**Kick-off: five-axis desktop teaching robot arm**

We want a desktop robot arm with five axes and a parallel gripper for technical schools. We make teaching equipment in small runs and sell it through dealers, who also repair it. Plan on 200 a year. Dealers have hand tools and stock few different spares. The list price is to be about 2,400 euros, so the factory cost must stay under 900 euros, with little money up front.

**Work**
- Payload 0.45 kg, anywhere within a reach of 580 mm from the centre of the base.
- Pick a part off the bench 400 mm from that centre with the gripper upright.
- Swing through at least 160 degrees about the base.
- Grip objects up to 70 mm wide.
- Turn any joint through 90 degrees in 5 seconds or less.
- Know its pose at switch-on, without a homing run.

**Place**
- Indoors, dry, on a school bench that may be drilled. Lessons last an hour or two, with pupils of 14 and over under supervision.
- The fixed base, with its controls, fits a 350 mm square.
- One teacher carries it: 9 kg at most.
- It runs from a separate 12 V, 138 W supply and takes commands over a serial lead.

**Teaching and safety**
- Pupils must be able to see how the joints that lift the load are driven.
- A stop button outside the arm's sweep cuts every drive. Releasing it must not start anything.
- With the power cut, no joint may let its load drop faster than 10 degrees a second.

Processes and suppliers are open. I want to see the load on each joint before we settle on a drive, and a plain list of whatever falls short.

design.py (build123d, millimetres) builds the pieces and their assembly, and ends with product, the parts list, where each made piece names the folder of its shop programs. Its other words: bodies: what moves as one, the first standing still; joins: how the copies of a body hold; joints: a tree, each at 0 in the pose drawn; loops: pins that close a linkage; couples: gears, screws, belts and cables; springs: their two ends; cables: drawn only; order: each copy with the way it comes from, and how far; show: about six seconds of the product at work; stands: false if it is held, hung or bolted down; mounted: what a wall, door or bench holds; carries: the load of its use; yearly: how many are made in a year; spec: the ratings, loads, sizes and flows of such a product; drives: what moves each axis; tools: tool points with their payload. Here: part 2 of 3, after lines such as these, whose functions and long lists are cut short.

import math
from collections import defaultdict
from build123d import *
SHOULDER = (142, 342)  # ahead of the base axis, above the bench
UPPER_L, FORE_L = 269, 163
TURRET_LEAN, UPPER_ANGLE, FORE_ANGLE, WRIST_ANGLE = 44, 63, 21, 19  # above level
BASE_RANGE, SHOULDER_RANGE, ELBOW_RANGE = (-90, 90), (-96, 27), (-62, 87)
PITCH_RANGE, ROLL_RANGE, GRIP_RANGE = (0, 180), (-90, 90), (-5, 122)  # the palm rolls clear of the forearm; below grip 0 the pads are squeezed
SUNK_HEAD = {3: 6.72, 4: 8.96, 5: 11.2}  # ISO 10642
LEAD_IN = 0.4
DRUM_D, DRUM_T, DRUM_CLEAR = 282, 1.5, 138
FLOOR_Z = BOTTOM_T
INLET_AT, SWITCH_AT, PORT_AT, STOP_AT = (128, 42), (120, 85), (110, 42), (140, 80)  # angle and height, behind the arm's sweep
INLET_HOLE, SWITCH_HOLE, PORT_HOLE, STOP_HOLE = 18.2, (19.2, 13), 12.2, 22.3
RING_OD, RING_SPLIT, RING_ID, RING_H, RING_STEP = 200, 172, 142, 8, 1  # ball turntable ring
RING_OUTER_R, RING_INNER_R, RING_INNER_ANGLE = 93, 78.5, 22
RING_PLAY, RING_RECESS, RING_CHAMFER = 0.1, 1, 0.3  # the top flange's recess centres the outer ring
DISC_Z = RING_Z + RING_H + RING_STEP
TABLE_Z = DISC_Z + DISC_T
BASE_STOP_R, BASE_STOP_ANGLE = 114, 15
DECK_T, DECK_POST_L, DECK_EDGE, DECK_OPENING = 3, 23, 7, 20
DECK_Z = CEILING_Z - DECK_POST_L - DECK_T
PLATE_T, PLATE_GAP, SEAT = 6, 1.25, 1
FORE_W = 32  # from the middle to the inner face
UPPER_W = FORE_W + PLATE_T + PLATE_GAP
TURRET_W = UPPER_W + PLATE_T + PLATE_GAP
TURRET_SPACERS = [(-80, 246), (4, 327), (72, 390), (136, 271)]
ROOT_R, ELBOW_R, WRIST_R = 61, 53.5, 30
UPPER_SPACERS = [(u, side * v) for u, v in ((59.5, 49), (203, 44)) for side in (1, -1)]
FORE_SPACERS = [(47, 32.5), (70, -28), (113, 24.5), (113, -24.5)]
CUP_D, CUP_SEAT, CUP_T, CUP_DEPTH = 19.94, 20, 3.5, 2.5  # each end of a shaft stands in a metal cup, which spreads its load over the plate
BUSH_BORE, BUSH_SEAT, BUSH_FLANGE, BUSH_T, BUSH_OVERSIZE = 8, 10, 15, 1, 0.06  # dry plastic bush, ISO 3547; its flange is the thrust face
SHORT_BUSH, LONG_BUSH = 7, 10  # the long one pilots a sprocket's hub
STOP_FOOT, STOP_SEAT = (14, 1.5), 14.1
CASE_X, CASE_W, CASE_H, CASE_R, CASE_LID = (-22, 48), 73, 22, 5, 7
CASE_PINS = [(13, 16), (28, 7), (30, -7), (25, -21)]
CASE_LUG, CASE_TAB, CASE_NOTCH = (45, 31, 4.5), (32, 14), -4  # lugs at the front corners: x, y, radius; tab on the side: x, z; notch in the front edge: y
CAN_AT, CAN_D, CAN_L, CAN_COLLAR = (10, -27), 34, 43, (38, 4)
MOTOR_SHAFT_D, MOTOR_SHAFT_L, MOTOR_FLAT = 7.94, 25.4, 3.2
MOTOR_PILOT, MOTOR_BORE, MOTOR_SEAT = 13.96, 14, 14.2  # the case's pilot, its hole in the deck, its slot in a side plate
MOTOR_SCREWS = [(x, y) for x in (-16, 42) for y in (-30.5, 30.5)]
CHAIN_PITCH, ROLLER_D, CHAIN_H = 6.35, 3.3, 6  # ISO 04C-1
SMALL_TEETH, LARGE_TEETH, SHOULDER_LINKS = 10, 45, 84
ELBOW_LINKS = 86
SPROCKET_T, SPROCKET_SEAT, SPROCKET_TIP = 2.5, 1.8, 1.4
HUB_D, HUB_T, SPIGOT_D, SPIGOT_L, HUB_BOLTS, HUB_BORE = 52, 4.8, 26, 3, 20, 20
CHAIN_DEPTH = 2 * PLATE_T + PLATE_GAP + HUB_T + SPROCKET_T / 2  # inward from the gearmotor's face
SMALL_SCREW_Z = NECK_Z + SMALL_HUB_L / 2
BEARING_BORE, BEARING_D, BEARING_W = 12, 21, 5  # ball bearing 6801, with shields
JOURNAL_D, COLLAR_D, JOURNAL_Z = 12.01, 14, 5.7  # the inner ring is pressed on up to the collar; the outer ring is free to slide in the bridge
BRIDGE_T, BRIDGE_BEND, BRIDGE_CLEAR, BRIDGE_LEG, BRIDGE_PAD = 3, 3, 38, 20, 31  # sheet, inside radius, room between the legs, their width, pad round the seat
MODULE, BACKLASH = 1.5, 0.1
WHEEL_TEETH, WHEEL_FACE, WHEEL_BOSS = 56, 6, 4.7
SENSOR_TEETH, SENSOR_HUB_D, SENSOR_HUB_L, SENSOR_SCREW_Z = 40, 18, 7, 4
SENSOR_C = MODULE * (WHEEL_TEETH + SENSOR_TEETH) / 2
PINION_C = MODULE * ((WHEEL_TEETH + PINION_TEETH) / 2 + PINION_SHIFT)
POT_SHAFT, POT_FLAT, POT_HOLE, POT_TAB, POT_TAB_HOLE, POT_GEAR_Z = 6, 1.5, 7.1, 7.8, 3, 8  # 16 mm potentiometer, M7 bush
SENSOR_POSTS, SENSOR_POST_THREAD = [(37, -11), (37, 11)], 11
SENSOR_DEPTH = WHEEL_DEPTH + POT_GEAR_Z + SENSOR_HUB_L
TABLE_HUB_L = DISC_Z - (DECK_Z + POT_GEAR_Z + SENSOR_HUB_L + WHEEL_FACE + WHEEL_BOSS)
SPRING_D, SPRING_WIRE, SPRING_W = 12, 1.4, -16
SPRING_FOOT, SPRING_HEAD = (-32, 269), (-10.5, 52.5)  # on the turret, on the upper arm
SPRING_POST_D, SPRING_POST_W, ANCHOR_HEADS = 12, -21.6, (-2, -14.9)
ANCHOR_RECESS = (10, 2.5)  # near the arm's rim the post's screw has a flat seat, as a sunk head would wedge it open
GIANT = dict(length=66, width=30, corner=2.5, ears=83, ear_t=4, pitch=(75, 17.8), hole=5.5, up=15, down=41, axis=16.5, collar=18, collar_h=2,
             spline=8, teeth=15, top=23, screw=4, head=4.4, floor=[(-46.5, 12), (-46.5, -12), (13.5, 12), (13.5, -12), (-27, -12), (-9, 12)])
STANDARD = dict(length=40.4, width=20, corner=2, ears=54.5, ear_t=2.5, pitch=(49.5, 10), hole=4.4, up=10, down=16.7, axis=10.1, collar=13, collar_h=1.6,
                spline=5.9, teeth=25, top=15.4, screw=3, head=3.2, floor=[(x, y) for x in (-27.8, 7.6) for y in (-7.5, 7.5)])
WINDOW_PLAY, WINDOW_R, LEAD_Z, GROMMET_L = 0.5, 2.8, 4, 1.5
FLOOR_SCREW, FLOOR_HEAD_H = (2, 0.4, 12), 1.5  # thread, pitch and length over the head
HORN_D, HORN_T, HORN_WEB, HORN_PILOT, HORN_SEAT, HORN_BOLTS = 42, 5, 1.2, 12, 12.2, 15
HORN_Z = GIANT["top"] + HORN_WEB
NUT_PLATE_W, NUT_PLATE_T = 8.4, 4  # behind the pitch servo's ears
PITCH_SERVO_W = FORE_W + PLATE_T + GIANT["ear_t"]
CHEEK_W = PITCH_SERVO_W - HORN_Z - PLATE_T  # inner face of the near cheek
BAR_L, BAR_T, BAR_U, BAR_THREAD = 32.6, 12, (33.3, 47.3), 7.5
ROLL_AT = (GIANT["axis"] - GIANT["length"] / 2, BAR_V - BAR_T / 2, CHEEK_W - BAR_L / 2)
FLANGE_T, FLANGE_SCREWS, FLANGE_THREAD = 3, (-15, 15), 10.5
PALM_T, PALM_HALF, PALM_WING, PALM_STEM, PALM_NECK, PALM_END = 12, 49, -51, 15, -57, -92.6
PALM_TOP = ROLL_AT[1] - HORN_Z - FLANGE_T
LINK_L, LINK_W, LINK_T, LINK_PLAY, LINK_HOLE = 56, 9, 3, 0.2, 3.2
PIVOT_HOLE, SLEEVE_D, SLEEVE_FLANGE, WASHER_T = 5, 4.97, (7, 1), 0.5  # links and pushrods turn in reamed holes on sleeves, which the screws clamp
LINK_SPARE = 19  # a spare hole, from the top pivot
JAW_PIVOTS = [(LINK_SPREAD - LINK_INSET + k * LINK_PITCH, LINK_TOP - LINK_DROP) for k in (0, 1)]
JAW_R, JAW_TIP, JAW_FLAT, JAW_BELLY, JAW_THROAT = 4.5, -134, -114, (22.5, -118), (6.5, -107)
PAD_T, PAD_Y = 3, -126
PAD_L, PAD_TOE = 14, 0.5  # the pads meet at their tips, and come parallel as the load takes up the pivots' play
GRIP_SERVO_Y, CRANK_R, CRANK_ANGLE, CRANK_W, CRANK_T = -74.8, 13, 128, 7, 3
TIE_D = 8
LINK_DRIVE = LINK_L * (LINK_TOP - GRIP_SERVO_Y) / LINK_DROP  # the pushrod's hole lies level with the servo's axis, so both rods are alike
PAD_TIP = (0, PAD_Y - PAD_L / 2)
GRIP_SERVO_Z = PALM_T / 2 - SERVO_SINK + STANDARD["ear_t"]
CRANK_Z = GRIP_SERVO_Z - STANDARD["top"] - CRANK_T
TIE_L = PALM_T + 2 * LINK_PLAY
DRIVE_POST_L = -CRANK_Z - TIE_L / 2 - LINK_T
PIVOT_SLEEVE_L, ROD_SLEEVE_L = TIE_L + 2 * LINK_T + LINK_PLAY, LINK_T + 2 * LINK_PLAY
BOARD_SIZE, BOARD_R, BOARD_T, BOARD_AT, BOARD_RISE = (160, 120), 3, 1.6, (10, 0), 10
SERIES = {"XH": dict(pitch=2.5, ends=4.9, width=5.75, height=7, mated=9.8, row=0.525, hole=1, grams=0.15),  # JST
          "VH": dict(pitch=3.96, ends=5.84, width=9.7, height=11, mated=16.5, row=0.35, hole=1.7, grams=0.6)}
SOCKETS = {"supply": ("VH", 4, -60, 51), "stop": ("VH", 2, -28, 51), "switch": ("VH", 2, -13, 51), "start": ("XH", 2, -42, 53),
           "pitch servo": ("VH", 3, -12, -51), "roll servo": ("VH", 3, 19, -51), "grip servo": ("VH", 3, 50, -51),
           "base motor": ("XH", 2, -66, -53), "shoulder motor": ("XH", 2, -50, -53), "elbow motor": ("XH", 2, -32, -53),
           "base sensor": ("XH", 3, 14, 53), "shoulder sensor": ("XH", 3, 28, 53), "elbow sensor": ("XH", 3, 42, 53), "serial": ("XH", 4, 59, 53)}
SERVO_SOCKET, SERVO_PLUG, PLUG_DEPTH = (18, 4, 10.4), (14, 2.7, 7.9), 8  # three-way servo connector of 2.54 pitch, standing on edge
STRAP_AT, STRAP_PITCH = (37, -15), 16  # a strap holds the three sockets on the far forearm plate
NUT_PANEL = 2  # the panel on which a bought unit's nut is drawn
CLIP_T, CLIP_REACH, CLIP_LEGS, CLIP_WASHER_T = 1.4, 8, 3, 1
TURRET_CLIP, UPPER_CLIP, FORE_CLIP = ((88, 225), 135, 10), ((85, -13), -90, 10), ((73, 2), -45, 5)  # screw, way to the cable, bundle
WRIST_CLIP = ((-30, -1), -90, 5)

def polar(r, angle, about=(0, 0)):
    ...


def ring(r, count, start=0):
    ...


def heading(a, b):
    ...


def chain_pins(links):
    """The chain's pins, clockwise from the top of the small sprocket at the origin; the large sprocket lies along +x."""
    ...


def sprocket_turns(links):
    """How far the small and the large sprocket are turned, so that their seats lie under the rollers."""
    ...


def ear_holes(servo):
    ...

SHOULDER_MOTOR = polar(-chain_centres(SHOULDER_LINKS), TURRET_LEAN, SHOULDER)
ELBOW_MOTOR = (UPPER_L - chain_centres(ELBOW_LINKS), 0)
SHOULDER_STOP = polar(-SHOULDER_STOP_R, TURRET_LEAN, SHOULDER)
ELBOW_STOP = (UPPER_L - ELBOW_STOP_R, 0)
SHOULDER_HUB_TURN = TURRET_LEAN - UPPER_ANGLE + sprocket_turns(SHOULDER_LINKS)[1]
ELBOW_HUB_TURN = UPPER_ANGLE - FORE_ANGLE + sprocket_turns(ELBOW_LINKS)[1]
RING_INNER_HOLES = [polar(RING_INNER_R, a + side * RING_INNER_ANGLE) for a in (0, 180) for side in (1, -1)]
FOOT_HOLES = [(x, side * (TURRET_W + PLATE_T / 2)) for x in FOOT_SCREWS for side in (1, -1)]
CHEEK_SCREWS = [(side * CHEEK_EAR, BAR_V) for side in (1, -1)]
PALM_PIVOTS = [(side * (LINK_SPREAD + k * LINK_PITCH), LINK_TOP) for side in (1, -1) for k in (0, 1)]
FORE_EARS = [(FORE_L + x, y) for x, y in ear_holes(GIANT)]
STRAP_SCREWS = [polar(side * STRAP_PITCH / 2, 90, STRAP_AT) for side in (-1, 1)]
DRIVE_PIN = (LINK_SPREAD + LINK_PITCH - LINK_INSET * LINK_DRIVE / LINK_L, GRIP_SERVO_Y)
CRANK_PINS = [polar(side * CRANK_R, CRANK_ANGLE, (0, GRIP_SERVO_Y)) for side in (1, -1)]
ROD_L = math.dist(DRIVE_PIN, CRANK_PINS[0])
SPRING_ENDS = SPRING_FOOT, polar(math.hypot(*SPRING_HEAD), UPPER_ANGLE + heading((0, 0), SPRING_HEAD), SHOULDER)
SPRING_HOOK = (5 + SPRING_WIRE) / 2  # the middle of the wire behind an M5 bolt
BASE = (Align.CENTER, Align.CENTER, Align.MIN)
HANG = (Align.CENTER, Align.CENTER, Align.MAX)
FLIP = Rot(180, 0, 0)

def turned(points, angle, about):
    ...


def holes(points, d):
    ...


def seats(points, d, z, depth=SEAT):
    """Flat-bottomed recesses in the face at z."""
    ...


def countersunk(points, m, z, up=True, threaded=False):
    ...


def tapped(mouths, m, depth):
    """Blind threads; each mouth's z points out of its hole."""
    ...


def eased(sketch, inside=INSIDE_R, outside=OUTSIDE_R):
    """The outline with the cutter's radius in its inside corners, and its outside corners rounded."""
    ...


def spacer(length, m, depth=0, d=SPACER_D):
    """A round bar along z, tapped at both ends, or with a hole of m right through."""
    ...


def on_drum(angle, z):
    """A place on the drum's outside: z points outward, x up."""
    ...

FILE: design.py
def make_jaw():
    (inner, y), (outer, _) = JAW_PIVOTS
    tip, heel = turned([(PAD_T, end - PAD_TIP[1]) for end in (JAW_TIP, JAW_FLAT)], -PAD_TOE, PAD_TIP)
    with BuildSketch() as outline:
        with BuildLine():
            ThreePointArc((inner - JAW_R, y), polar(JAW_R, 135, (inner, y)), (inner, y + JAW_R))
            Line((inner, y + JAW_R), (outer, y + JAW_R))
            ThreePointArc((outer, y + JAW_R), polar(JAW_R, 45, (outer, y)), (outer + JAW_R, y))
            ThreePointArc((outer + JAW_R, y), JAW_BELLY, tip)
            Line(tip, heel)
            ThreePointArc(heel, JAW_THROAT, (inner - JAW_R, y))
        make_face()
    with BuildPart() as jaw:
        extrude(eased(outline.sketch, outside=1), PALM_T, dir=(0, 0, 1))
        holes(JAW_PIVOTS, PIVOT_HOLE)
    return jaw.part


def make_jaw_pad():
    with BuildPart() as pad:
        Box(PALM_T, PAD_L, PAD_T, align=BASE)
    return pad.part


def strap(length, hole=PIVOT_HOLE, more=()):
    with BuildPart() as link:
        with BuildSketch():
            with Locations((length / 2, 0)):
                SlotCenterToCenter(length, LINK_W)
        extrude(amount=LINK_T)
        holes([(0, 0), (length, 0)], hole)
        for x in more:
            holes([(x, 0)], LINK_HOLE)
    return link.part


def make_finger_link():
    return strap(LINK_L)


def make_drive_link():
    return strap(LINK_L, more=(LINK_DRIVE, LINK_SPARE))


def make_rear_drive_link():  # metal, as it takes more than the pushrod's whole force
    return strap(LINK_L, more=(LINK_DRIVE,))


def make_pushrod():
    return strap(ROD_L)


def make_link_tie():
    return spacer(TIE_L, 3, d=TIE_D)


def make_drive_post():
    return spacer(DRIVE_POST_L, LINK_HOLE, d=TIE_D)


def flanged_sleeve(length):
    """It hangs below its flange, and is a little longer than what turns on it."""
    with BuildPart() as sleeve:
        Cylinder(SLEEVE_D / 2, length, align=HANG)
        chamfer(sleeve.edges().group_by(Axis.Z)[0], LEAD_IN)
        Cylinder(SLEEVE_FLANGE[0] / 2, SLEEVE_FLANGE[1], align=BASE)
        holes([(0, 0)], LINK_HOLE)
    return sleeve.part


def make_pivot_sleeve():
    return flanged_sleeve(PIVOT_SLEEVE_L)


def make_rod_sleeve():
    return flanged_sleeve(ROD_SLEEVE_L)


# ================================================================ bought units
def make_gearmotor_case():
    middle = (sum(CASE_X) / 2, 0)
    with BuildPart() as case:
        with BuildSketch():
            with Locations(middle):
                RectangleRounded(CASE_X[1] - CASE_X[0], CASE_W, CASE_R)
        extrude(amount=CASE_LID)
        with BuildSketch(Plane.XY.offset(CASE_LID)):
            with Locations(middle):
                RectangleRounded(CASE_X[1] - CASE_X[0] - 0.8, CASE_W - 0.8, CASE_R)
        extrude(amount=CASE_H - CASE_LID, taper=1.5)
        fillet(case.edges().group_by(Axis.Z)[-1], 1.5)
        with Locations((0, 0, CASE_H)):
            Cone(8, 7, 2.5, align=BASE)  # boss of the output's bush
        with Locations(*[(CASE_LUG[0], side * CASE_LUG[1]) for side in (1, -1)]):
            Cylinder(CASE_LUG[2], CASE_LID - 3, align=BASE)
        with Locations((CASE_TAB[0], CASE_W / 2, CASE_TAB[1])):
            Box(5, 2.4, 2)
        with Locations((CASE_X[1], CASE_NOTCH, CASE_H)):
            Box(6, 3, 3, mode=Mode.SUBTRACT)
        with Locations((*CAN_AT, CASE_H)):  # the collar in which the motor stands
            Cylinder(CAN_COLLAR[0] / 2, 2 * CAN_COLLAR[1])
            Cylinder(CAN_D / 2, CAN_COLLAR[1], align=BASE, mode=Mode.SUBTRACT)
        Cylinder(MOTOR_PILOT / 2, 3, align=HANG)
        holes([(0, 0)], MOTOR_SHAFT_D + 0.06)
        seats([(0, 0)], 10.5, CASE_H + 2.5, 0.8)
        seats(CASE_PINS, 2.4, CASE_H, 1.5)  # ends of the gear pins
        with BuildSketch(Plane.XY.offset(CASE_H)):  # corner rivets
            with Locations(*MOTOR_SCREWS[1:]):
                Circle(2.5)
                Circle(1.3, mode=Mode.SUBTRACT)
        extrude(amount=-0.5, mode=Mode.SUBTRACT)
        tapped([Pos(x, y) * FLIP for x, y in MOTOR_SCREWS], 4, 11)
    return case.part


def make_gearmotor_can():
    with BuildPart() as can:
        with Locations((*CAN_AT, CASE_H)):
            Cylinder(CAN_D / 2, CAN_L, align=BASE)
        fillet(can.edges().group_by(Axis.Z)[-1], 4)
    return can.part


def make_gearmotor_shaft():
    with BuildPart() as shaft:
        with Locations((0, 0, -MOTOR_SHAFT_L)):
            Cylinder(MOTOR_SHAFT_D / 2, MOTOR_SHAFT_L + CASE_H + 2, align=BASE)
        chamfer(shaft.edges().filter_by(GeomType.CIRCLE), 0.6)
        with Locations((0, MOTOR_FLAT + 2, -5)):
            Box(MOTOR_SHAFT_D, 4, MOTOR_SHAFT_L, align=HANG, mode=Mode.SUBTRACT)
    return shaft.part


def make_chain(links):
    pins = chain_pins(links)
    halves = []
    for inside, outside in ((3.1, 4.8), (4.9, 6.4)):
        with BuildPart() as link:
            with BuildSketch(Plane.XY.offset(inside / 2), Plane.XY.offset(-outside / 2)):
                SlotCenterToCenter(CHAIN_PITCH, CHAIN_H)
            extrude(amount=(outside - inside) / 2)
            with Locations((-CHAIN_PITCH / 2, 0), (CHAIN_PITCH / 2, 0)):
                Cylinder(*((2.3 / 2, 7.9) if halves else (ROLLER_D / 2, inside)))
        halves.append(link.part.solid())
    steps = zip(pins, pins[1:] + pins[:1])
    solids = [Pos((p[0] + q[0]) / 2, (p[1] + q[1]) / 2) * Rot(0, 0, heading(p, q)) * halves[k % 2] for k, (p, q) in enumerate(steps)]
    return Part() + solids


def make_turntable_ring(outer):
    split, race = RING_SPLIT / 2, (RING_H + RING_STEP) / 2
    rim = (RING_OD if outer else RING_ID) / 2
    with BuildPart() as half:
        with BuildSketch(Plane.XZ):
            if outer:
                Polygon((split, 0), (RING_OD / 2, 0), (RING_OD / 2, RING_H), (split, RING_H), (split, race + 2), (split + 2, race), (split, race - 2), align=None)
            else:
                r = split - 0.1
                Polygon((RING_ID / 2, RING_STEP), (r, RING_STEP), (r, race - 2), (r + 2, race), (r, race + 2), (r, RING_H + RING_STEP), (RING_ID / 2, RING_H + RING_STEP), align=None)
        revolve(axis=Axis.Z)
        chamfer([edge for edge in half.edges().filter_by(GeomType.CIRCLE) if abs(edge.radius - rim) < 0.01], RING_CHAMFER)
        if outer:
            holes(ring(RING_OUTER_R, 4, 45), 4)
        else:
            countersunk(RING_INNER_HOLES, 4, RING_STEP, up=False, threaded=True)
    return half.part


def make_bush(length):
    with BuildPart() as bush:
        Cylinder((BUSH_SEAT + BUSH_OVERSIZE) / 2, length - BUSH_T, align=HANG)
        Cylinder(BUSH_FLANGE / 2, BUSH_T, align=BASE)
        holes([(0, 0)], BUSH_BORE)
        rims = bush.edges().filter_by(GeomType.CIRCLE).group_by(Axis.Z)
        chamfer(rims[0] + rims[-1], 0.3)
    return bush.part


def make_bearing_ring(outer):
    bore, outside = (15.3, BEARING_D) if outer else (BEARING_BORE, 14.9)
    with BuildPart() as half:
        Cylinder(outside / 2, BEARING_W, align=BASE)
        holes([(0, 0)], bore)
        chamfer(half.edges().filter_by(GeomType.CIRCLE).group_by(SortBy.RADIUS)[-1 if outer else 0], 0.3)
    return half.part


def make_potentiometer_body():
    with BuildPart() as body:
        Cylinder(8.25, 8.5, align=HANG)
        fillet(body.edges().sort_by(Axis.Z)[0], 0.8)
        with Locations((0, -6.25, -2.6)):  # the track's board
            Box(14, 12.5, 1.4)
        with Locations(*[(x, -8.75, -3.55) for x in (-5, 0, 5)]):  # lugs
            Box(2.2, 17.5, 0.5)
        Cylinder(3.5, 7, align=BASE)
        with Locations((POT_TAB, 0, 0.5)):
            Box(0.9, 2.4, 2)
        with Locations((0, 0, -1.5)):
            Cylinder(POT_SHAFT / 2 + 0.03, 9, align=BASE, mode=Mode.SUBTRACT)
    return body.part


def make_potentiometer_shaft():
    with BuildPart() as shaft:
        with Locations((0, 0, -1.4)):
            Cylinder(POT_SHAFT / 2 - 0.015, 21.4, align=BASE)
        chamfer(shaft.edges().sort_by(Axis.Z)[-1], 0.5)
        with Locations((0, POT_FLAT + 2, 10)):
            Box(POT_SHAFT, 4, 10, align=BASE, mode=Mode.SUBTRACT)
    return shaft.part


def make_potentiometer_nut():
    hexagon = make_hexagon(10, 2, 7, NUT_PANEL + 0.5)
    with BuildPart() as nut:
        add(hexagon)
        with Locations((0, 0, NUT_PANEL)):
            Cylinder(5.8, 0.5, align=BASE)  # washer
        holes([(0, 0)], 7)
    return nut.part


def make_servo_case(servo):
    middle, collar = (servo["axis"] - servo["length"] / 2, 0), servo["up"] + servo["collar_h"]
    with BuildPart() as case:
        with BuildSketch(Plane.XY.offset(-servo["down"])):
            with Locations(middle):
                RectangleRounded(servo["length"], servo["width"], servo["corner"])
        extrude(amount=servo["up"] + servo["down"])
        chamfer(case.edges().group_by(Axis.Z)[0], 0.8)
        with BuildSketch(Plane.XY.offset(6 - servo["down"]), Plane.XY.offset(-2)):  # seams of floor and lid
            with Locations(middle):
                Rectangle(servo["length"] + 1, servo["width"] + 1)
                RectangleRounded(servo["length"] - 0.5, servo["width"] - 0.5, servo["corner"], mode=Mode.SUBTRACT)
        extrude(amount=0.3, mode=Mode.SUBTRACT)
        with BuildSketch():
            with Locations(middle):
                RectangleRounded(servo["ears"], servo["width"], servo["corner"])
        extrude(amount=servo["ear_t"])
        holes(ear_holes(servo), servo["hole"])
        with Locations((0, 0, servo["up"])):
            Cylinder(servo["collar"] / 2, servo["collar_h"], align=BASE)
            with Locations((-0.6 * servo["collar"], 0)):
                Cylinder(0.38 * servo["collar"], servo["collar_h"], align=BASE)
        with Locations(Pos(servo["axis"], 0, LEAD_Z - servo["down"]) * Rot(0, 90, 0)):  # the lead's grommet
            Cone(2.2, 1.8, GROMMET_L, align=BASE)
        seats([(0, 0)], servo["spline"] + 0.1, collar, 2)
        seats(servo["floor"], servo["head"] + 0.2, -servo["down"], FLOOR_HEAD_H)
        seats(servo["floor"], FLOOR_SCREW[0], -servo["down"], FLOOR_SCREW[2] + 1)
    return case.part


def make_servo_floor_screws(servo):
    with BuildPart() as screws:
        with Locations(*[(x, y, -servo["down"]) for x, y in servo["floor"]]):
            Cylinder(servo["head"] / 2, FLOOR_HEAD_H, align=BASE)
            Cylinder(FLOOR_SCREW[0] / 2, FLOOR_SCREW[2], align=BASE)
            for turn in (0, 90):
                Box(0.6 * servo["head"], 0.5, 1.4, rotation=(0, 0, turn), mode=Mode.SUBTRACT)
    return screws.part


def spline_outline(servo):
    r = servo["spline"] / 2
    with BuildSketch() as outline:
        Polygon(*[polar(r * (0.9 if k % 2 else 1), 180 * k / servo["teeth"]) for k in range(2 * servo["teeth"])], align=None)
    return outline.sketch


def make_servo_output(servo):
    collar = servo["up"] + servo["collar_h"]
    with BuildPart() as output:
        with Locations((0, 0, collar)):
            Cylinder(servo["spline"] / 2, 2, align=HANG)
        extrude(Pos(0, 0, collar) * spline_outline(servo), servo["top"] - collar)
        holes([(0, 0)], servo["screw"])
    return output.part


def make_round_horn():
    low = GIANT["up"] + GIANT["collar_h"] + 0.5
    with BuildPart() as horn:
        with Locations((0, 0, HORN_Z)):
            Cylinder(HORN_D / 2, HORN_T, align=HANG)
            Cylinder(7, HORN_Z - low, align=HANG)
            Cylinder(HORN_PILOT / 2, 1.5, align=BASE)
            Cylinder(4.2, 1.5, align=BASE, mode=Mode.SUBTRACT)
        extrude(Pos(0, 0, low) * spline_outline(GIANT), GIANT["top"] - low, mode=Mode.SUBTRACT)
        holes([(0, 0)], 4.3)
        holes(ring(HORN_BOLTS, 4, 45), 3)
    return horn.part


def make_double_horn():
    low, top = STANDARD["up"] + STANDARD["collar_h"] + 0.4, STANDARD["top"]
    with BuildPart() as horn:
        with BuildSketch(Plane.XY.offset(top)):
            SlotCenterToCenter(2 * CRANK_R, CRANK_W)
        extrude(amount=CRANK_T)
        with Locations((0, 0, low)):
            Cylinder(5, top + CRANK_T - low, align=BASE)
        extrude(Pos(0, 0, low) * spline_outline(STANDARD), top - low, mode=Mode.SUBTRACT)
        holes([(0, 0)], 3.2)
        seats([(0, 0)], 6.2, top + CRANK_T, CRANK_T - HORN_WEB)
        holes(ring(CRANK_R, 2), 3)
    return horn.part


def make_p_clip(d):
    """The cable runs along y above x = 0; the screw is at +x."""
    r, bend, hole = (d + CLIP_T) / 2, 1 + CLIP_T / 2, d / 2 + CLIP_REACH
    loop, leg = r + CLIP_T / 2, CLIP_LEGS - CLIP_T / 2
    fall = math.degrees(math.asin((loop - leg - bend) / (r + bend)))
    knee = polar(r + bend, fall)[0]
    with BuildPart() as clip:
        with BuildLine(Plane.XZ) as path:
            Line((hole + 5, CLIP_T / 2), (0, CLIP_T / 2))
            CenterArc((0, loop), r, -90, -270 - fall)
            CenterArc((knee, leg + bend), bend, 180 - fall, 90 + fall)
            Line((knee, leg), (hole + 5, leg))
        with BuildSketch(Plane((hole + 5, 0, CLIP_T / 2), x_dir=(0, 1, 0), z_dir=(-1, 0, 0))):
            Rectangle(10, CLIP_T)
        sweep(path=path.line)
        holes([(hole, 0)], 3.5)
        fillet(clip.edges().filter_by(Axis.Z).group_by(Axis.X)[-1], 4)
    return clip.part


def make_inlet_socket():
    """Four-pin power DIN socket; its flange bears on the panel's face at z = 0."""
    contacts = make_inlet_contacts()
    with BuildPart() as socket:
        Cylinder(9, 16, align=HANG)
        Box(18, 17, 32, mode=Mode.INTERSECT)  # flats
        Cylinder(10.5, 2, align=BASE)
        chamfer(socket.edges().group_by(Axis.Z)[-1], 0.5)
        seats([(0, 0)], 10, 2, 10)
        with Locations((4.9, 0, 2)):  # slot for the plug's key
            Box(2, 2.2, 20, mode=Mode.SUBTRACT)
        add(contacts, mode=Mode.SUBTRACT)
    return socket.part


def make_inlet_contacts():
    with BuildPart() as contacts:
        with Locations(*[(x, y, -14) for x in (-3, 3) for y in (-3, 3)]):  # moulded into the socket, with their solder tags behind it
            Cylinder(1.4, 5, align=BASE)
            Box(2.6, 0.5, 7, align=HANG)
    return contacts.part


def make_supply_plug():
    with BuildPart() as plug:
        with Locations((0, 0, 2)):
            Cylinder(5.01, 9.5, align=HANG)
            Cylinder(7.5, 30, align=BASE)
        fillet(plug.edges().group_by(Axis.Z)[-1], 2.5)
        with Locations((5, 0, -2)):  # key
            Box(1.4, 2, 8)
        with Locations((0, 0, 32)):
            Cone(4.5, 3.2, 12, align=BASE)
    return plug.part


def make_serial_socket():
    """GX12 panel socket; its flange bears on the panel's back at z = 0."""
    with BuildPart() as socket:
        Cylinder(6, 9.5, align=BASE)
        Cylinder(7.5, 2, align=HANG)
        Cylinder(6, 6.5, align=HANG)
        seats([(0, 0)], 9.6, 9.5, 8.5)
        with Locations((0, 4.8, 1)):  # slot for the plug's key
            Box(2.2, 1.2, 9, align=BASE, mode=Mode.SUBTRACT)
        with Locations(*[(x, y, -10) for x, y in ring(2.7, 4, 45)]):
            Cylinder(0.5, 17.5, align=BASE)
    return socket.part


def connector_size(series, pins):
    size = SERIES[series]
    return size["pitch"] * (pins - 1) + size["ends"], size["width"], size["height"]


def make_header(series, pins):
    """A shrouded header; the slot in its wall takes the plug's key."""
    length, width, height = connector_size(series, pins)
    with BuildPart() as header:
        Box(length, width, height, align=BASE)
        with Locations((0, 0, 2)):
            Box(length - 1.7, width - 1.7, height, align=BASE, mode=Mode.SUBTRACT)
            with Locations((0, width / 2)):
                Box(1.6, 2, height, align=BASE, mode=Mode.SUBTRACT)
    return header.part


def make_plug(series, pins):
    length, width, height = connector_size(series, pins)
    with BuildPart() as plug:
        with Locations((0, 0, 2)):
            Box(length - 1.68, width - 1.68, SERIES[series]["mated"] - 2, align=BASE)
            chamfer(plug.edges().group_by(Axis.Z)[0], 0.3)
        with Locations((0, width / 2 - 0.5, 4)):  # key
            Box(1.4, 1, height - 4, align=BASE)
        with Locations((0, 0, SERIES[series]["mated"])):  # finger flange
            Box(length, width - 1.68, 0.8, align=HANG)
            with GridLocations(SERIES[series]["pitch"], 0, pins, 1):
                Box(1.9, 2.6, 6, mode=Mode.SUBTRACT)
    return plug.part


def servo_plug_section(x, grip=0.0):
    """Two bevelled edges key the plug."""
    _, thickness, width = SERVO_PLUG
    with BuildSketch(Plane.YZ.offset(x)) as section:
        with Locations((0, SERVO_SOCKET[2] / 2)):
            Rectangle(thickness + grip, width + grip)
        chamfer(section.vertices().group_by(Axis.X)[0], 0.6)
    return section.sketch


def make_servo_socket():
    mouth = SERVO_SOCKET[0] / 2
    with BuildPart() as socket:
        Box(*SERVO_SOCKET, align=BASE)
        extrude(servo_plug_section(mouth), -PLUG_DEPTH, mode=Mode.SUBTRACT)
    return socket.part


def make_servo_plug():
    with BuildPart() as plug:
        extrude(servo_plug_section(SERVO_SOCKET[0] / 2 - PLUG_DEPTH, 0.02), SERVO_PLUG[0])
    return plug.part


def make_power_switch():
    with BuildPart() as switch:
        with BuildSketch():
            RectangleRounded(21, 15, 1)
        extrude(amount=2)
        Box(SWITCH_HOLE[0] - 0.3, SWITCH_HOLE[1] - 0.3, 12.5, align=HANG)
        with BuildSketch(Plane.XZ):  # snap wedges
            Polygon((9.4, -DRUM_T - 0.1), (10.1, -2.4), (9.4, -8), align=None)
            mirror(about=Plane.YZ)
        extrude(amount=2.8, both=True)
        with BuildSketch(Plane.XZ):  # rocker
            Polygon((-8, 2), (8, 2), (8, 5.5), (0, 3), (-8, 2.6), align=None)
        extrude(amount=5.5, both=True)
        with Locations((0, 0, -12.5), (7, 0, -12.5)):  # tabs
            Box(0.8, 4.8, 7.5, align=HANG)
    return switch.part


def make_stop_button_body():
    with BuildPart() as body:
        Cylinder(14.75, 11, align=BASE)
        fillet(body.edges().group_by(Axis.Z)[-1], 1.2)
        Cylinder(11, 13, align=HANG)
        seats([(0, 0)], 18.3, 11, 6)
    return body.part


def make_stop_button_head():
    with BuildPart() as head:
        with Locations((0, 0, 20)):
            Cylinder(15, 19, align=BASE)
        fillet(head.edges().group_by(Axis.Z)[-1], 9)
        with Locations((0, 0, 10)):
            Cylinder(9.1, 10, align=BASE)
    return head.part


def make_stop_button_nut():
    with BuildPart() as nut:
        with BuildSketch(Plane.XY.offset(-NUT_PANEL)):
            Circle(14.5)
            with PolarLocations(14.5, 12):
                Circle(1.45, mode=Mode.SUBTRACT)
            Circle(11, mode=Mode.SUBTRACT)
        extrude(amount=-6)
    return nut.part


def make_start_button():
    """Its cap stands below the collar's rim, so that nothing presses it by chance."""
    with BuildPart() as button:
        Cylinder(6, 20, align=HANG)
        Cylinder(8, 4, align=BASE)
        seats([(0, 0)], 12, 4, 2.5)
        Cylinder(5.6, 3.4, align=BASE)
        with Locations((0, -3, -20), (0, 3, -20)):  # tags
            Box(2, 0.5, 6, align=HANG)
    return button.part


def make_stop_button_contacts():
    with BuildPart() as contacts:
        with Locations((0, 0, -13)):
            Box(29.5, 29.5, 6, align=HANG)
            Box(9.7, 38, 34, align=HANG)
        with Locations((0, -19, -39), (0, 19, -39)):  # the wires go in at the block's ends
            Box(4.5, 12, 4.5, mode=Mode.SUBTRACT)
    return contacts.part

# ================================================================ standard parts
def socket_recess(m, z, depth):
    with BuildSketch(Plane.XY.offset(z)) as recess:
        RegularPolygon({3: 2, 4: 2.5, 5: 3}[m] / 2, 6, major_radius=False)
    extrude(recess.sketch, -depth, mode=Mode.SUBTRACT)


def make_button_screw(m, length):
    r, h = 0.95 * m, 0.55 * m
    with BuildPart() as screw:
        with BuildSketch(Plane.XZ):
            with BuildLine():
                Polyline((0.4 * m, h), (0, h), (0, -length), (0.38 * m, -length), (m / 2, 0.12 * m - length), (m / 2, 0), (r, 0), (r, 0.15 * h))
                ThreePointArc((r, 0.15 * h), (0.75 * r, 0.66 * h), (0.4 * m, h))
            make_face()
        revolve(axis=Axis.Z)
        socket_recess(m, h, 0.6 * h)
    return screw.part


def make_sunk_screw(m, length):
    r = SUNK_HEAD[m] / 2
    with BuildPart() as screw:
        with BuildSketch(Plane.XZ):
            Polygon((0, 0), (0, -length), (0.4 * m, -length), (m / 2, 0.1 * m - length), (m / 2, m / 2 - r), (r, 0), align=None)
        revolve(axis=Axis.Z)
        socket_recess(m, 0, 0.4 * m)
    return screw.part


def make_cap_screw(m, length):
    with BuildPart() as screw:
        Cylinder(m / 2, length, align=HANG)
        Cylinder(0.85 * m, m, align=BASE)
        chamfer(screw.edges().group_by(Axis.Z)[0] + screw.edges().group_by(Axis.Z)[-1], 0.1 * m)
        with BuildSketch(Plane.XY.offset(m)):
            RegularPolygon(0.4 * m, 6, major_radius=False)
        extrude(amount=-m / 2, mode=Mode.SUBTRACT)
    return screw.part


def make_set_screw(m, length):
    with BuildPart() as screw:
        Cylinder(m / 2, length, align=HANG)
        chamfer(screw.edges().group_by(Axis.Z)[0], 0.12 * m)
        with BuildSketch():
            RegularPolygon(m / 4, 6, major_radius=False)
        extrude(amount=-2, mode=Mode.SUBTRACT)
    return screw.part


def make_hexagon(across, height, bore, z=0, turn=0):
    with BuildPart() as nut:
        with BuildSketch(Plane.XY.offset(z)):
            RegularPolygon(across / 2, 6, major_radius=False, rotation=turn)
        extrude(amount=height)
        holes([(0, 0)], bore)
    return nut.part


def make_lock_nut(m):
    across, hexagon, height = {3: (5.5, 2.4, 4), 4: (7, 3.2, 5)}[m]
    body = make_hexagon(across, hexagon, m)
    with BuildPart() as nut:
        add(body)
        with Locations((0, 0, hexagon)):
            Cone(0.47 * across, 0.4 * across, height - hexagon, align=BASE)
        holes([(0, 0)], m)
    return nut.part


def make_washer(bore, outside, thickness):
    with BuildPart() as washer:
        Cylinder(outside / 2, thickness, align=BASE)
        holes([(0, 0)], bore)
    return washer.part


def make_board_standoff():
    with BuildPart() as standoff:
        Cylinder(3.25, BOARD_RISE, align=BASE)
        chamfer(standoff.edges().filter_by(GeomType.CIRCLE), 0.44)
        with BuildSketch():
            RegularPolygon(2.75, 6, major_radius=False, rotation=30)
        extrude(amount=BOARD_RISE, mode=Mode.INTERSECT)
        holes([(0, 0)], 3)
    return standoff.part


def make_grommet():
    r = DECK_OPENING / 2
    with BuildPart() as grommet:
        with BuildSketch(Plane.XZ):
            Polygon((r - 1.3, 1.6), (r + 1.5, 1.6), (r + 1.5, 0), (r - 0.1, 0), (r - 0.1, -DECK_T - 0.1), (r + 0.5, -DECK_T - 0.1), (r - 0.4, -10), (r - 1.3, -10), align=None)
        revolve(axis=Axis.Z)
        with Locations(Pos(0, 0, -1)), PolarLocations(r, 4):  # slits between the four barbs
            Box(4, 2, 10, align=HANG, mode=Mode.SUBTRACT)
    return grommet.part


# ================================================================ where each copy sits, in the order of assembly
TURRET = Plane.XZ.location
UPPER = TURRET * Pos(*SHOULDER) * Rot(0, 0, UPPER_ANGLE)
FORE = UPPER * Pos(UPPER_L, 0) * Rot(0, 0, FORE_ANGLE - UPPER_ANGLE)
WRIST = FORE * Pos(FORE_L, 0) * Rot(0, 0, WRIST_ANGLE - FORE_ANGLE)
GRIP = WRIST * Pos(ROLL_AT[0], 0, ROLL_AT[2])
ROLL_SERVO = WRIST * Plane(ROLL_AT, x_dir=(-1, 0, 0), z_dir=(0, -1, 0)).location
GRIP_SERVO = GRIP * Pos(0, GRIP_SERVO_Y, GRIP_SERVO_Z) * Rot(0, 0, -90) * FLIP
CRANK = GRIP * Pos(0, GRIP_SERVO_Y, GRIP_SERVO_Z) * Rot(0, 0, CRANK_ANGLE) * FLIP
WORLD = Location()
NEAR, FAR, UP, DOWN = (0, -1, 0), (0, 1, 0), (0, 0, 1), (0, 0, -1)
places, bodies, joins, joints, couples, loops = defaultdict(list), defaultdict(list, base=[]), [], [], [], []


def point(frame, *xyz):
    return [round(v, 3) for v in (frame * Pos(*xyz)).position]


def way(frame, *xyz):
    return [round(v, 5) for v in (frame * Pos(*xyz)).position - frame.position]


def at(frame, points, z, flipped=False):
    return [frame * Pos(x, y, z) * (FLIP if flipped else WORLD) for x, y in points]


def copies(piece, body, *where):
    names = [f"{piece}-{len(places[piece]) + k + 1}" for k in range(len(where))]
    places[piece] += where
    bodies[body] += names
    return names


def last(piece):
    return f"{piece}-{len(places[piece])}"


def put(names, come_from=None, travel=40):
    return {"put": names, **({"from": list(come_from), "travel": travel} if come_from else {})}


def fit(piece, body, where, come_from=None, travel=40):
    return put(copies(piece, body, *(where if isinstance(where, list) else [where])), come_from, travel)


def screw(piece, body, where, travel=None):
    """Screws and nuts come along their own axis."""
    return fit(piece, body, where, way(where[0], 0, 0, 1), travel or int(piece.rpartition("x")[2]) + 3)


def group(name, steps, come_from=None, travel=60):
    return [{"group": name, "steps": steps}, put(["@" + name], come_from, travel)]


def hinge(name, on, moves, frame, span=None, **more):
    joints.append({"name": name, "type": "hinge", "on": on, "moves": moves, "at": point(frame, 0, 0, 0), "axis": way(frame, 0, 0, 1),
                   **({"range": list(span)} if span else {}), **more})


def meshed(teeth, direction, wheel_turn):
    """The turn of a gear that lies in that direction from a joint wheel."""
    return direction + 180 + (180 - (wheel_turn - direction) * WHEEL_TEETH) / teeth


def bush(length, body, where, plate):
    """Pressed in from outside; the next plate or the pin's collar shuts it in."""
    step = fit(f"Bush {length}", body, where, way(where, 0, 0, 1), 15)
    joins.append([last(f"Bush {length}"), plate, "press"])
    return step


def clip_place(frame, inner, spot):
    (x, y), angle, d = spot
    return frame * Pos(x, y, -inner) * Rot(0, 0, angle + 180) * Pos(-d / 2 - CLIP_REACH, 0)


def clip(body, frame, inner, spot):
    seat = frame * Pos(*spot[0], CLIP_LEGS - inner)
    return [fit(f"P-clip {spot[2]}", body, clip_place(frame, inner, spot), NEAR), fit("Clip washer", body, seat, NEAR),
            screw("Button screw M3x10", body, [seat * Pos(0, 0, CLIP_WASHER_T)])]


def anchor(post, bolt, fixing, body, spot, inner, head, recess=0):
    """A spring's post is screwed through the far plate; the bolt in its tip is locked by a nut."""
    return [*group(post.lower(), [fit(bolt, body, spot * Pos(0, 0, head)), fit("Nut M5", body, spot * Pos(0, 0, SPRING_POST_W), FAR),
                                  fit(post, body, spot * Pos(0, 0, -inner), FAR)], NEAR, 20),
            screw(fixing, body, [spot * Pos(0, 0, recess - inner - PLATE_T) * FLIP])]


def shaft_cup(body, pivot, w):
    """In the inner face at w, of a near or a far plate."""
    return fit("Shaft cup", body, at(pivot, [(0, 0)], w, w > 0), FAR if w > 0 else NEAR, 15)


def servo_sockets():
    """Side by side under their strap, with their mouths toward the wrist."""
    _, thickness, height = SERVO_SOCKET
    spots = at(FORE, [(STRAP_AT[0], STRAP_AT[1] + k * thickness) for k in (-1, 0, 1)], -FORE_W)
    return [*[fit("Servo socket", "forearm", spot, NEAR) for spot in spots],
            fit("Socket strap", "forearm", FORE * Pos(*STRAP_SCREWS[0], height - FORE_W) * Rot(0, 0, 90), NEAR),
            fit("Washer M3", "forearm", at(FORE, STRAP_SCREWS, height + LINK_T - FORE_W), NEAR),
            screw("Button screw M3x20", "forearm", at(FORE, STRAP_SCREWS, height + LINK_T + WASHER_T - FORE_W))]


def servo_plugs():
    names = copies("Servo plug", "forearm", *places["Servo socket"])
    joins.extend([name, name.replace("plug", "socket"), "press"] for name in names)
    return {"put": names, "path": [way(FORE, PLUG_DEPTH + 1, 0, 0), way(FORE, 0, -45, 0)]}


def gearmotor(joint, body, mount, turn):
    """The gearmotor goes on from outside; its screws follow from inside."""
    rotor = joint + " motor"
    unit = copies("Gearmotor case", body, mount) + copies("Gearmotor can", body, mount) + copies("Gearmotor shaft", rotor, mount * Rot(0, 0, turn))
    hinge(rotor, body, rotor, mount)
    return put(unit, way(mount, 0, 0, 1))


def chain_motor(joint, body, mount, turn):
    """Gearmotor, small sprocket and bridge. The bridge finds its place on the bearing, and is screwed down with the chain slack."""
    rotor, seat = joint + " motor", mount * Pos(0, 0, -CHAIN_DEPTH) * Rot(0, 0, turn)
    journal = seat * Pos(0, 0, -JOURNAL_Z - BEARING_W)
    steps = [gearmotor(joint, body, mount, turn),
             *group(joint + " sprocket", [
                 fit("Small sprocket", rotor, seat),
                 put(copies("Bearing inner ring", rotor, journal) + copies("Bearing outer ring", body, journal), FAR, 15)], FAR, 40),
             screw("Set screw M4x5", rotor, [seat * Pos(0, MOTOR_FLAT + 5, SMALL_SCREW_Z) * Rot(-90, 0, 0)]),
             fit("Bearing bridge", body, mount * Pos(0, 0, -PLATE_T) * FLIP, FAR),
             screw("Button screw M4x18", body, at(mount, MOTOR_SCREWS, -PLATE_T - BRIDGE_T, True))]
    joins.append([last("Bearing inner ring"), last("Small sprocket"), "press"])
    return steps


def driven_wheels(body, frame, inner, turn):
    """Hub, large sprocket and joint wheel on the inner face of a near plate."""
    seat = frame * Pos(0, 0, inner) * Rot(0, 0, turn) * FLIP
    return [fit("Sprocket hub", body, seat, FAR), fit("Large sprocket", body, seat * Pos(0, 0, HUB_T), FAR),
            fit("Joint wheel", body, seat * Pos(0, 0, HUB_T + SPROCKET_T), FAR),
            screw("Sunk screw M4x20", body, at(frame, ring(HUB_BOLTS, 4, turn), inner + PLATE_T))]


def sensor(joint, body, panel, turn, wheel):
    """A potentiometer behind its panel. Its gear is meshed with the potentiometer and the joint at mid-travel."""
    rotor, out, shaft = joint + " sensor", way(panel, 0, 0, 1), panel * Rot(0, 0, turn)
    unit = copies("Potentiometer", body, panel * Rot(0, 0, 180)) + copies("Potentiometer shaft", rotor, shaft)
    steps = [put(unit, [-v for v in out]), fit("Potentiometer nut", body, panel * Pos(0, 0, DECK_T - NUT_PANEL), out),
             fit("Sensor gear", rotor, shaft * Pos(0, 0, POT_GEAR_Z), out),
             screw("Set screw M3x6", rotor, [shaft * Pos(0, POT_FLAT + 6, POT_GEAR_Z + SENSOR_SCREW_Z) * Rot(-90, 0, 0)], 12)]
    hinge(rotor, body, rotor, panel)
    couples.append({"follows": rotor, "drive": joint, "ratio": -WHEEL_TEETH / SENSOR_TEETH, "between": [last("Sensor gear"), wheel]})
    return steps


def arm_sensor(joint, body, pivot, inner, outer, disc, wheel_turn, wheel):
    """The sensor slides in toward the pivot, whose x points at it, drops into its seats and is screwed through the far plate."""
    panel = pivot * Pos(SENSOR_C, 0, inner - SENSOR_DEPTH)
    steps = [fit("Sensor plate", body, panel), *sensor(joint, body, panel, meshed(SENSOR_TEETH, 0, wheel_turn), wheel),
             fit(joint.capitalize() + " sensor post", body, at(panel, SENSOR_POSTS, 0, True), FAR),
             screw("Button screw M4x10", body, at(panel, SENSOR_POSTS, DECK_T))]
    path = [way(panel, 0, 0, SEAT + LEAD_IN), way(panel, disc + MODULE * (SENSOR_TEETH / 2 + 2) - SENSOR_C, 0, 0), way(panel, 0, 0, 110)]
    return [{"group": joint + " sensor", "steps": steps}, {"put": [f"@{joint} sensor"], "path": path},
            screw("Button screw M4x12", body, at(pivot * Pos(SENSOR_C, 0), SENSOR_POSTS, -outer - PLATE_T, True))]


def chain(joint, body, mount, large):
    middle = mount * Pos(0, 0, -CHAIN_DEPTH)
    name = copies(joint.capitalize() + " chain", body, middle)
    couples.append({"follows": joint + " motor", "drive": joint, "between": [last("Small sprocket"), large], "belt": name[0]})
    return {"put": name, "in_place": "wound"}  # laid round its sprockets and closed with a connecting link


def servo(size, body, output_body, case, output):
    return copies(f"{size} servo", body, case) + copies(f"{size} servo screws", body, case) + copies(f"{size} servo output", output_body, output)


def forearm_steps():
    outer, below = FORE_W + PLATE_T, way(WRIST, 0, -1, 0)
    pitch_servo, pitch_horn = FORE * Pos(FORE_L, 0, PITCH_SERVO_W) * FLIP, WRIST * Pos(0, 0, PITCH_SERVO_W) * FLIP
    far_cheek = CHEEK_W - BAR_L - PLATE_T
    bars = [WRIST * Pos(0, ROLL_AT[1], ROLL_AT[2]) * Rot(-90, 0, 0) * Rot(0, 0, turn) for turn in (0, 180)]
    hinge("wrist pitch", "forearm", "wrist", WRIST, PITCH_RANGE)
    hinge("wrist roll", "wrist", "gripper", ROLL_SERVO, ROLL_RANGE)
    return [
        fit("Near forearm plate", "forearm", FORE * Pos(0, 0, FORE_W)),
        bush(LONG_BUSH, "forearm", FORE * Pos(0, 0, outer), "Near forearm plate-1"),
        *driven_wheels("forearm", FORE, FORE_W, ELBOW_HUB_TURN),
        put(servo("Giant", "forearm", "wrist", pitch_servo, pitch_horn), NEAR),
        fit("Servo nut plate", "forearm", at(FORE, [(u, 0) for u, _ in FORE_EARS[::2]], FORE_W - NUT_PLATE_T), FAR),
        screw("Button screw M4x14", "forearm", at(FORE, FORE_EARS, PITCH_SERVO_W)),
        *group("near cheek", [
            fit("Near cheek", "wrist", WRIST * Pos(0, 0, CHEEK_W)),
            fit("Round horn", "wrist", pitch_horn, NEAR),
            screw("Sunk screw M3x10", "wrist", at(WRIST, ring(HORN_BOLTS, 4, 45), CHEEK_W, True)),
            fit("Wrist bar", "wrist", bars, FAR),
            screw("Button screw M3x12", "wrist", at(WRIST, CHEEK_SCREWS, CHEEK_W + PLATE_T)),
            *clip("wrist", WRIST, -CHEEK_W - PLATE_T, WRIST_CLIP)], FAR),
        screw("Button screw M4x8", "wrist", [pitch_horn * Pos(0, 0, HORN_Z)]),
        put(servo("Giant", "wrist", "gripper", ROLL_SERVO, ROLL_SERVO), FAR),
        screw("Button screw M4x12", "wrist", at(ROLL_SERVO, ear_holes(GIANT), GIANT["ear_t"])),
        fit("Far cheek", "wrist", WRIST * Pos(0, 0, far_cheek), FAR),
        bush(SHORT_BUSH, "wrist", WRIST * Pos(0, 0, far_cheek) * FLIP, "Far cheek-1"),
        screw("Button screw M3x12", "wrist", at(WRIST, CHEEK_SCREWS, far_cheek, True)),
        fit("Forearm spacer", "forearm", at(FORE, FORE_SPACERS, -FORE_W - SEAT), FAR),
        screw("Button screw M3x12", "forearm", at(FORE, FORE_SPACERS, outer)),
        *group("far forearm plate", [
            fit("Far forearm plate", "forearm", FORE * Pos(0, 0, -outer)),
            bush(SHORT_BUSH, "forearm", FORE * Pos(0, 0, -outer) * FLIP, "Far forearm plate-1"),
            fit("Wrist pin", "forearm", FORE * Pos(FORE_L, 0, -FORE_W - SEAT), NEAR),
            screw("Button screw M5x16", "forearm", at(FORE, [(FORE_L, 0)], -outer, True)),
            *clip("forearm", FORE, FORE_W, FORE_CLIP),
            *servo_sockets()], FAR),
        screw("Button screw M3x12", "forearm", at(FORE, FORE_SPACERS, -outer, True)),
        fit("Round horn", "gripper", ROLL_SERVO, below),
        screw("Button screw M4x8", "gripper", [ROLL_SERVO * Pos(0, 0, HORN_Z)]),
        *gripper_steps(below),
        servo_plugs()]


def gripper_steps(below):
    flange = GRIP * Pos(0, PALM_TOP) * Rot(-90, 0, 0)
    front, back = TIE_L / 2, -TIE_L / 2 - LINK_T
    pivot_end, rod_end = PIVOT_SLEEVE_L / 2, CRANK_Z - ROD_SLEEVE_L
    sleeves = lambda body, pivots: [fit("Pivot sleeve", body, at(GRIP, pivots, pivot_end), NEAR, 25)]
    bolts = lambda body, pivots: [screw("Button screw M3x25", body, at(GRIP, pivots, pivot_end + SLEEVE_FLANGE[1])),
                                  fit("Washer M3", body, at(GRIP, pivots, -pivot_end, True), FAR, 10),
                                  screw("Lock nut M3", body, at(GRIP, pivots, -pivot_end - WASHER_T, True), 10)]
    hinge("grip", "gripper", "crank", CRANK, GRIP_RANGE)
    steps = [
        *group("palm", [
            fit("Palm", "gripper", GRIP * Pos(0, 0, -PALM_T / 2)),
            fit("Tool flange", "gripper", flange, way(flange, 0, 0, 1)),
            screw("Sunk screw M3x12", "gripper", at(flange, [(x, 0) for x in FLANGE_SCREWS], FLANGE_T))], below),
        screw("Sunk screw M3x8", "gripper", at(flange, ring(HORN_BOLTS, 4, 45), 0, True)),
        put(servo("Standard", "gripper", "crank", GRIP_SERVO, CRANK), NEAR, 60),  # output first, so that its lead stays in front
        screw("Button screw M3x10", "gripper", at(GRIP_SERVO, ear_holes(STANDARD), 0, True)),
        fit("Double horn", "crank", CRANK, FAR),
        screw("Button screw M3x6", "crank", [CRANK * Pos(0, 0, STANDARD["top"] + HORN_WEB)])]
    for side, name, crank_pin in zip((1, -1), ("right", "left"), CRANK_PINS):
        mirrored = lambda points: [(side * x, y) for x, y in points]
        tops, lows, (pin,) = mirrored(PALM_PIVOTS[:2]), mirrored(JAW_PIVOTS), mirrored([DRIVE_PIN])
        link = lambda k, z: GRIP * Pos(*tops[k], z) * Rot(0, 0, heading(tops[k], lows[k]))
        jaw, outer, inner, rear, pushrod = (f"{name} {part}" for part in ("jaw", "outer links", "front link", "rear link", "pushrod"))
        hand = GRIP * Rot(0, 90 - 90 * side, 0)
        steps += [
            *group(name + " finger", [
                fit("Jaw", jaw, hand * Pos(0, 0, -PALM_T / 2)),
                fit("Jaw pad", jaw, hand * Pos(*PAD_TIP) * Rot(0, 0, -PAD_TOE) * Pos(0, PAD_L / 2) * Rot(0, 90, 0), way(hand, -1, 0, 0)),
                fit("Finger link", inner, link(0, front), NEAR),
                fit("Drive link", outer, link(1, front), NEAR),
                *sleeves(jaw, lows),
                fit("Link tie", outer, GRIP * Pos(*pin, -front), FAR),
                fit("Finger link", rear, link(0, back), FAR),
                fit("Rear drive link", outer, link(1, back), FAR),
                *bolts(jaw, lows),
                fit("Washer M3", outer, at(GRIP, [pin], front + LINK_T), NEAR),
                screw("Button screw M3x8", outer, at(GRIP, [pin], front + LINK_T + WASHER_T))], below),
            *sleeves("gripper", tops),
            *bolts("gripper", tops),
            fit("Drive post", outer, GRIP * Pos(*pin, CRANK_Z), FAR),
            fit("Pushrod", pushrod, GRIP * Pos(*crank_pin, rod_end + LINK_PLAY) * Rot(0, 0, heading(crank_pin, pin)), FAR)]
        for body, end, bolt in ((outer, pin, "Button screw M3x20"), ("crank", crank_pin, "Button screw M3x8")):  # drawn tight on the sleeve
            steps += [fit("Rod sleeve", body, at(GRIP, [end], rod_end, True), FAR, 10), screw(bolt, body, at(GRIP, [end], rod_end - SLEEVE_FLANGE[1], True))]
        joins.append([last("Jaw pad"), last("Jaw"), "glue"])
        for body, on, pivot in ((outer, "gripper", tops[1]), (inner, "gripper", tops[0]), (rear, "gripper", tops[0]), (jaw, outer, lows[1]), (pushrod, "crank", crank_pin)):
            hinge(body, on, body, GRIP * Pos(*pivot))
        for pair, pivot in (([pushrod, outer], pin), ([inner, jaw], lows[0]), ([rear, jaw], lows[0])):
            loops.append({"between": pair, "at": point(GRIP, *pivot, 0), "axis": list(NEAR)})
    return steps


def upper_arm_steps():
    outer, elbow = UPPER_W + PLATE_T, UPPER * Pos(UPPER_L, 0)
    mount, turn = UPPER * Pos(*ELBOW_MOTOR, outer), sprocket_turns(ELBOW_LINKS)
    hinge("elbow", "upper arm", "forearm", elbow, ELBOW_RANGE)
    return [
        fit("Far upper arm plate", "upper arm", UPPER * Pos(0, 0, -outer)),
        bush(SHORT_BUSH, "upper arm", UPPER * Pos(0, 0, -outer) * FLIP, "Far upper arm plate-1"),
        *anchor("Arm spring post", "Cap screw M5x16", "Button screw M5x10", "upper arm", UPPER * Pos(*SPRING_HEAD), UPPER_W, ANCHOR_HEADS[1], ANCHOR_RECESS[1]),
        *clip("upper arm", UPPER, UPPER_W, UPPER_CLIP),
        fit("Upper arm spacer", "upper arm", at(UPPER, UPPER_SPACERS, -UPPER_W - SEAT), NEAR),
        screw("Button screw M4x12", "upper arm", at(UPPER, UPPER_SPACERS, -outer, True)),
        shaft_cup("upper arm", elbow, -UPPER_W),
        fit("Elbow shaft", "upper arm", elbow * Pos(0, 0, -UPPER_W - CUP_DEPTH), NEAR),
        screw("Button screw M5x12", "upper arm", at(elbow, [(0, 0)], -outer, True)),
        *group("forearm", forearm_steps(), NEAR, 110),
        *arm_sensor("elbow", "upper arm", elbow * Rot(0, 0, 180), FORE_W, UPPER_W, ELBOW_R, turn[1] - 180, "Joint wheel-1"),
        *group("near upper arm plate", [
            fit("Near upper arm plate", "upper arm", UPPER * Pos(0, 0, UPPER_W)),
            bush(LONG_BUSH, "upper arm", UPPER * Pos(0, 0, outer), "Near upper arm plate-1"),
            shaft_cup("upper arm", elbow, UPPER_W),
            *driven_wheels("upper arm", UPPER, UPPER_W, SHOULDER_HUB_TURN),
            *chain_motor("elbow", "upper arm", mount, turn[0]),
            fit("Stop pin", "upper arm", UPPER * Pos(*ELBOW_STOP, UPPER_W + STOP_FOOT[1]) * FLIP, FAR),
            screw("Button screw M4x10", "upper arm", at(UPPER, [ELBOW_STOP], outer))], NEAR),
        screw("Button screw M4x12", "upper arm", at(UPPER, UPPER_SPACERS, outer)),
        screw("Button screw M5x12", "upper arm", at(elbow, [(0, 0)], outer)),
        chain("elbow", "upper arm", mount, "Large sprocket-1")]


def turret_steps():
    outer, shoulder = TURRET_W + PLATE_T, TURRET * Pos(*SHOULDER) * Rot(0, 0, TURRET_LEAN)
    mount, turn = TURRET * Pos(*SHOULDER_MOTOR, outer) * Rot(0, 0, TURRET_LEAN), sprocket_turns(SHOULDER_LINKS)
    spring = TURRET * Pos(*SPRING_FOOT, SPRING_W) * Rot(0, 0, heading(*SPRING_ENDS)) * Pos(-SPRING_HOOK, 0) * Rot(0, 90, 0) * Rot(0, 0, 90)
    aside = way(shoulder, 0, 70, 0)
    hinge("shoulder", "turret", "upper arm", shoulder, SHOULDER_RANGE)
    return [
        fit("Far turret plate", "turret", TURRET * Pos(0, 0, -outer)),
        *anchor("Turret spring post", "Cap screw M5x30", "Sunk screw M5x12", "turret", TURRET * Pos(*SPRING_FOOT), TURRET_W, ANCHOR_HEADS[0]),
        *clip("turret", TURRET, TURRET_W, TURRET_CLIP),
        shaft_cup("turret", shoulder, -TURRET_W),
        fit("Shoulder shaft", "turret", shoulder * Pos(0, 0, -TURRET_W - CUP_DEPTH), NEAR),
        screw("Button screw M5x12", "turret", at(shoulder, [(0, 0)], -outer, True)),
        *group("upper arm", upper_arm_steps(), NEAR, 120),
        *arm_sensor("shoulder", "turret", shoulder * Rot(0, 0, 180), UPPER_W, TURRET_W, ROOT_R, turn[1] - 180, "Joint wheel-2"),
        {"put": copies("Balance spring", "turret", spring), "path": [[0, -26, 0], aside]},
        fit("Turret spacer", "turret", at(TURRET, TURRET_SPACERS, -TURRET_W - SEAT), NEAR, 110),
        screw("Button screw M4x12", "turret", at(TURRET, TURRET_SPACERS, -outer, True)),
        *group("near turret plate", [
            fit("Near turret plate", "turret", TURRET * Pos(0, 0, TURRET_W)),
            shaft_cup("turret", shoulder, TURRET_W),
            *chain_motor("shoulder", "turret", mount, turn[0]),
            fit("Stop pin", "turret", TURRET * Pos(*SHOULDER_STOP, TURRET_W + STOP_FOOT[1]) * FLIP, FAR),
            screw("Button screw M4x10", "turret", at(TURRET, [SHOULDER_STOP], outer))], NEAR),
        screw("Button screw M4x12", "turret", at(TURRET, TURRET_SPACERS, outer)),
        screw("Button screw M5x12", "turret", at(shoulder, [(0, 0)], outer)),
        chain("shoulder", "turret", mount, "Large sprocket-2"),
        *group("turntable", [
            fit("Turntable", "turret", Pos(0, 0, DISC_Z)),
            fit("Turntable hub", "turret", Pos(0, 0, DISC_Z) * FLIP, DOWN),
            fit("Joint wheel", "turret", Pos(0, 0, DISC_Z - TABLE_HUB_L) * FLIP, DOWN),
            screw("Sunk screw M4x30", "turret", at(WORLD, ring(HUB_BOLTS, 4), TABLE_Z)),
            fit("Stop pin", "turret", Pos(*polar(BASE_STOP_R, BASE_STOP_ANGLE), DISC_Z + STOP_FOOT[1]) * FLIP, DOWN),
            screw("Sunk screw M4x10", "turret", at(WORLD, [polar(BASE_STOP_R, BASE_STOP_ANGLE)], TABLE_Z))], DOWN),
        screw("Sunk screw M3x16", "turret", at(WORLD, FOOT_HOLES, DISC_Z, True))]


def behind_wall(spot, across):
    """Where a flat nut or flange of that size meets the drum's hollow inside."""
    r = DRUM_D / 2 - DRUM_T
    return on_drum(*spot) * Pos(0, 0, math.sqrt(r**2 - across**2 / 4) - DRUM_D / 2)


BASE_MOTOR = Pos(-PINION_C, 0, DECK_Z) * Rot(0, 180, 0)
BASE_SENSOR = Pos(SENSOR_C, 0, DECK_Z)
BOARD = Pos(*BOARD_AT, FLOOR_Z + BOARD_RISE)
PORT = behind_wall(PORT_AT, 15)


def connectors(half):
    names = [copies(f"{series} {half} {pins}", "base", BOARD * Pos(x, y, BOARD_T))[0] for series, pins, x, y in SOCKETS.values()]
    joins.extend([name, "Controller board-1", "solder"] if half == "header" else [name, name.replace(half, "header"), "press"] for name in names)
    return names
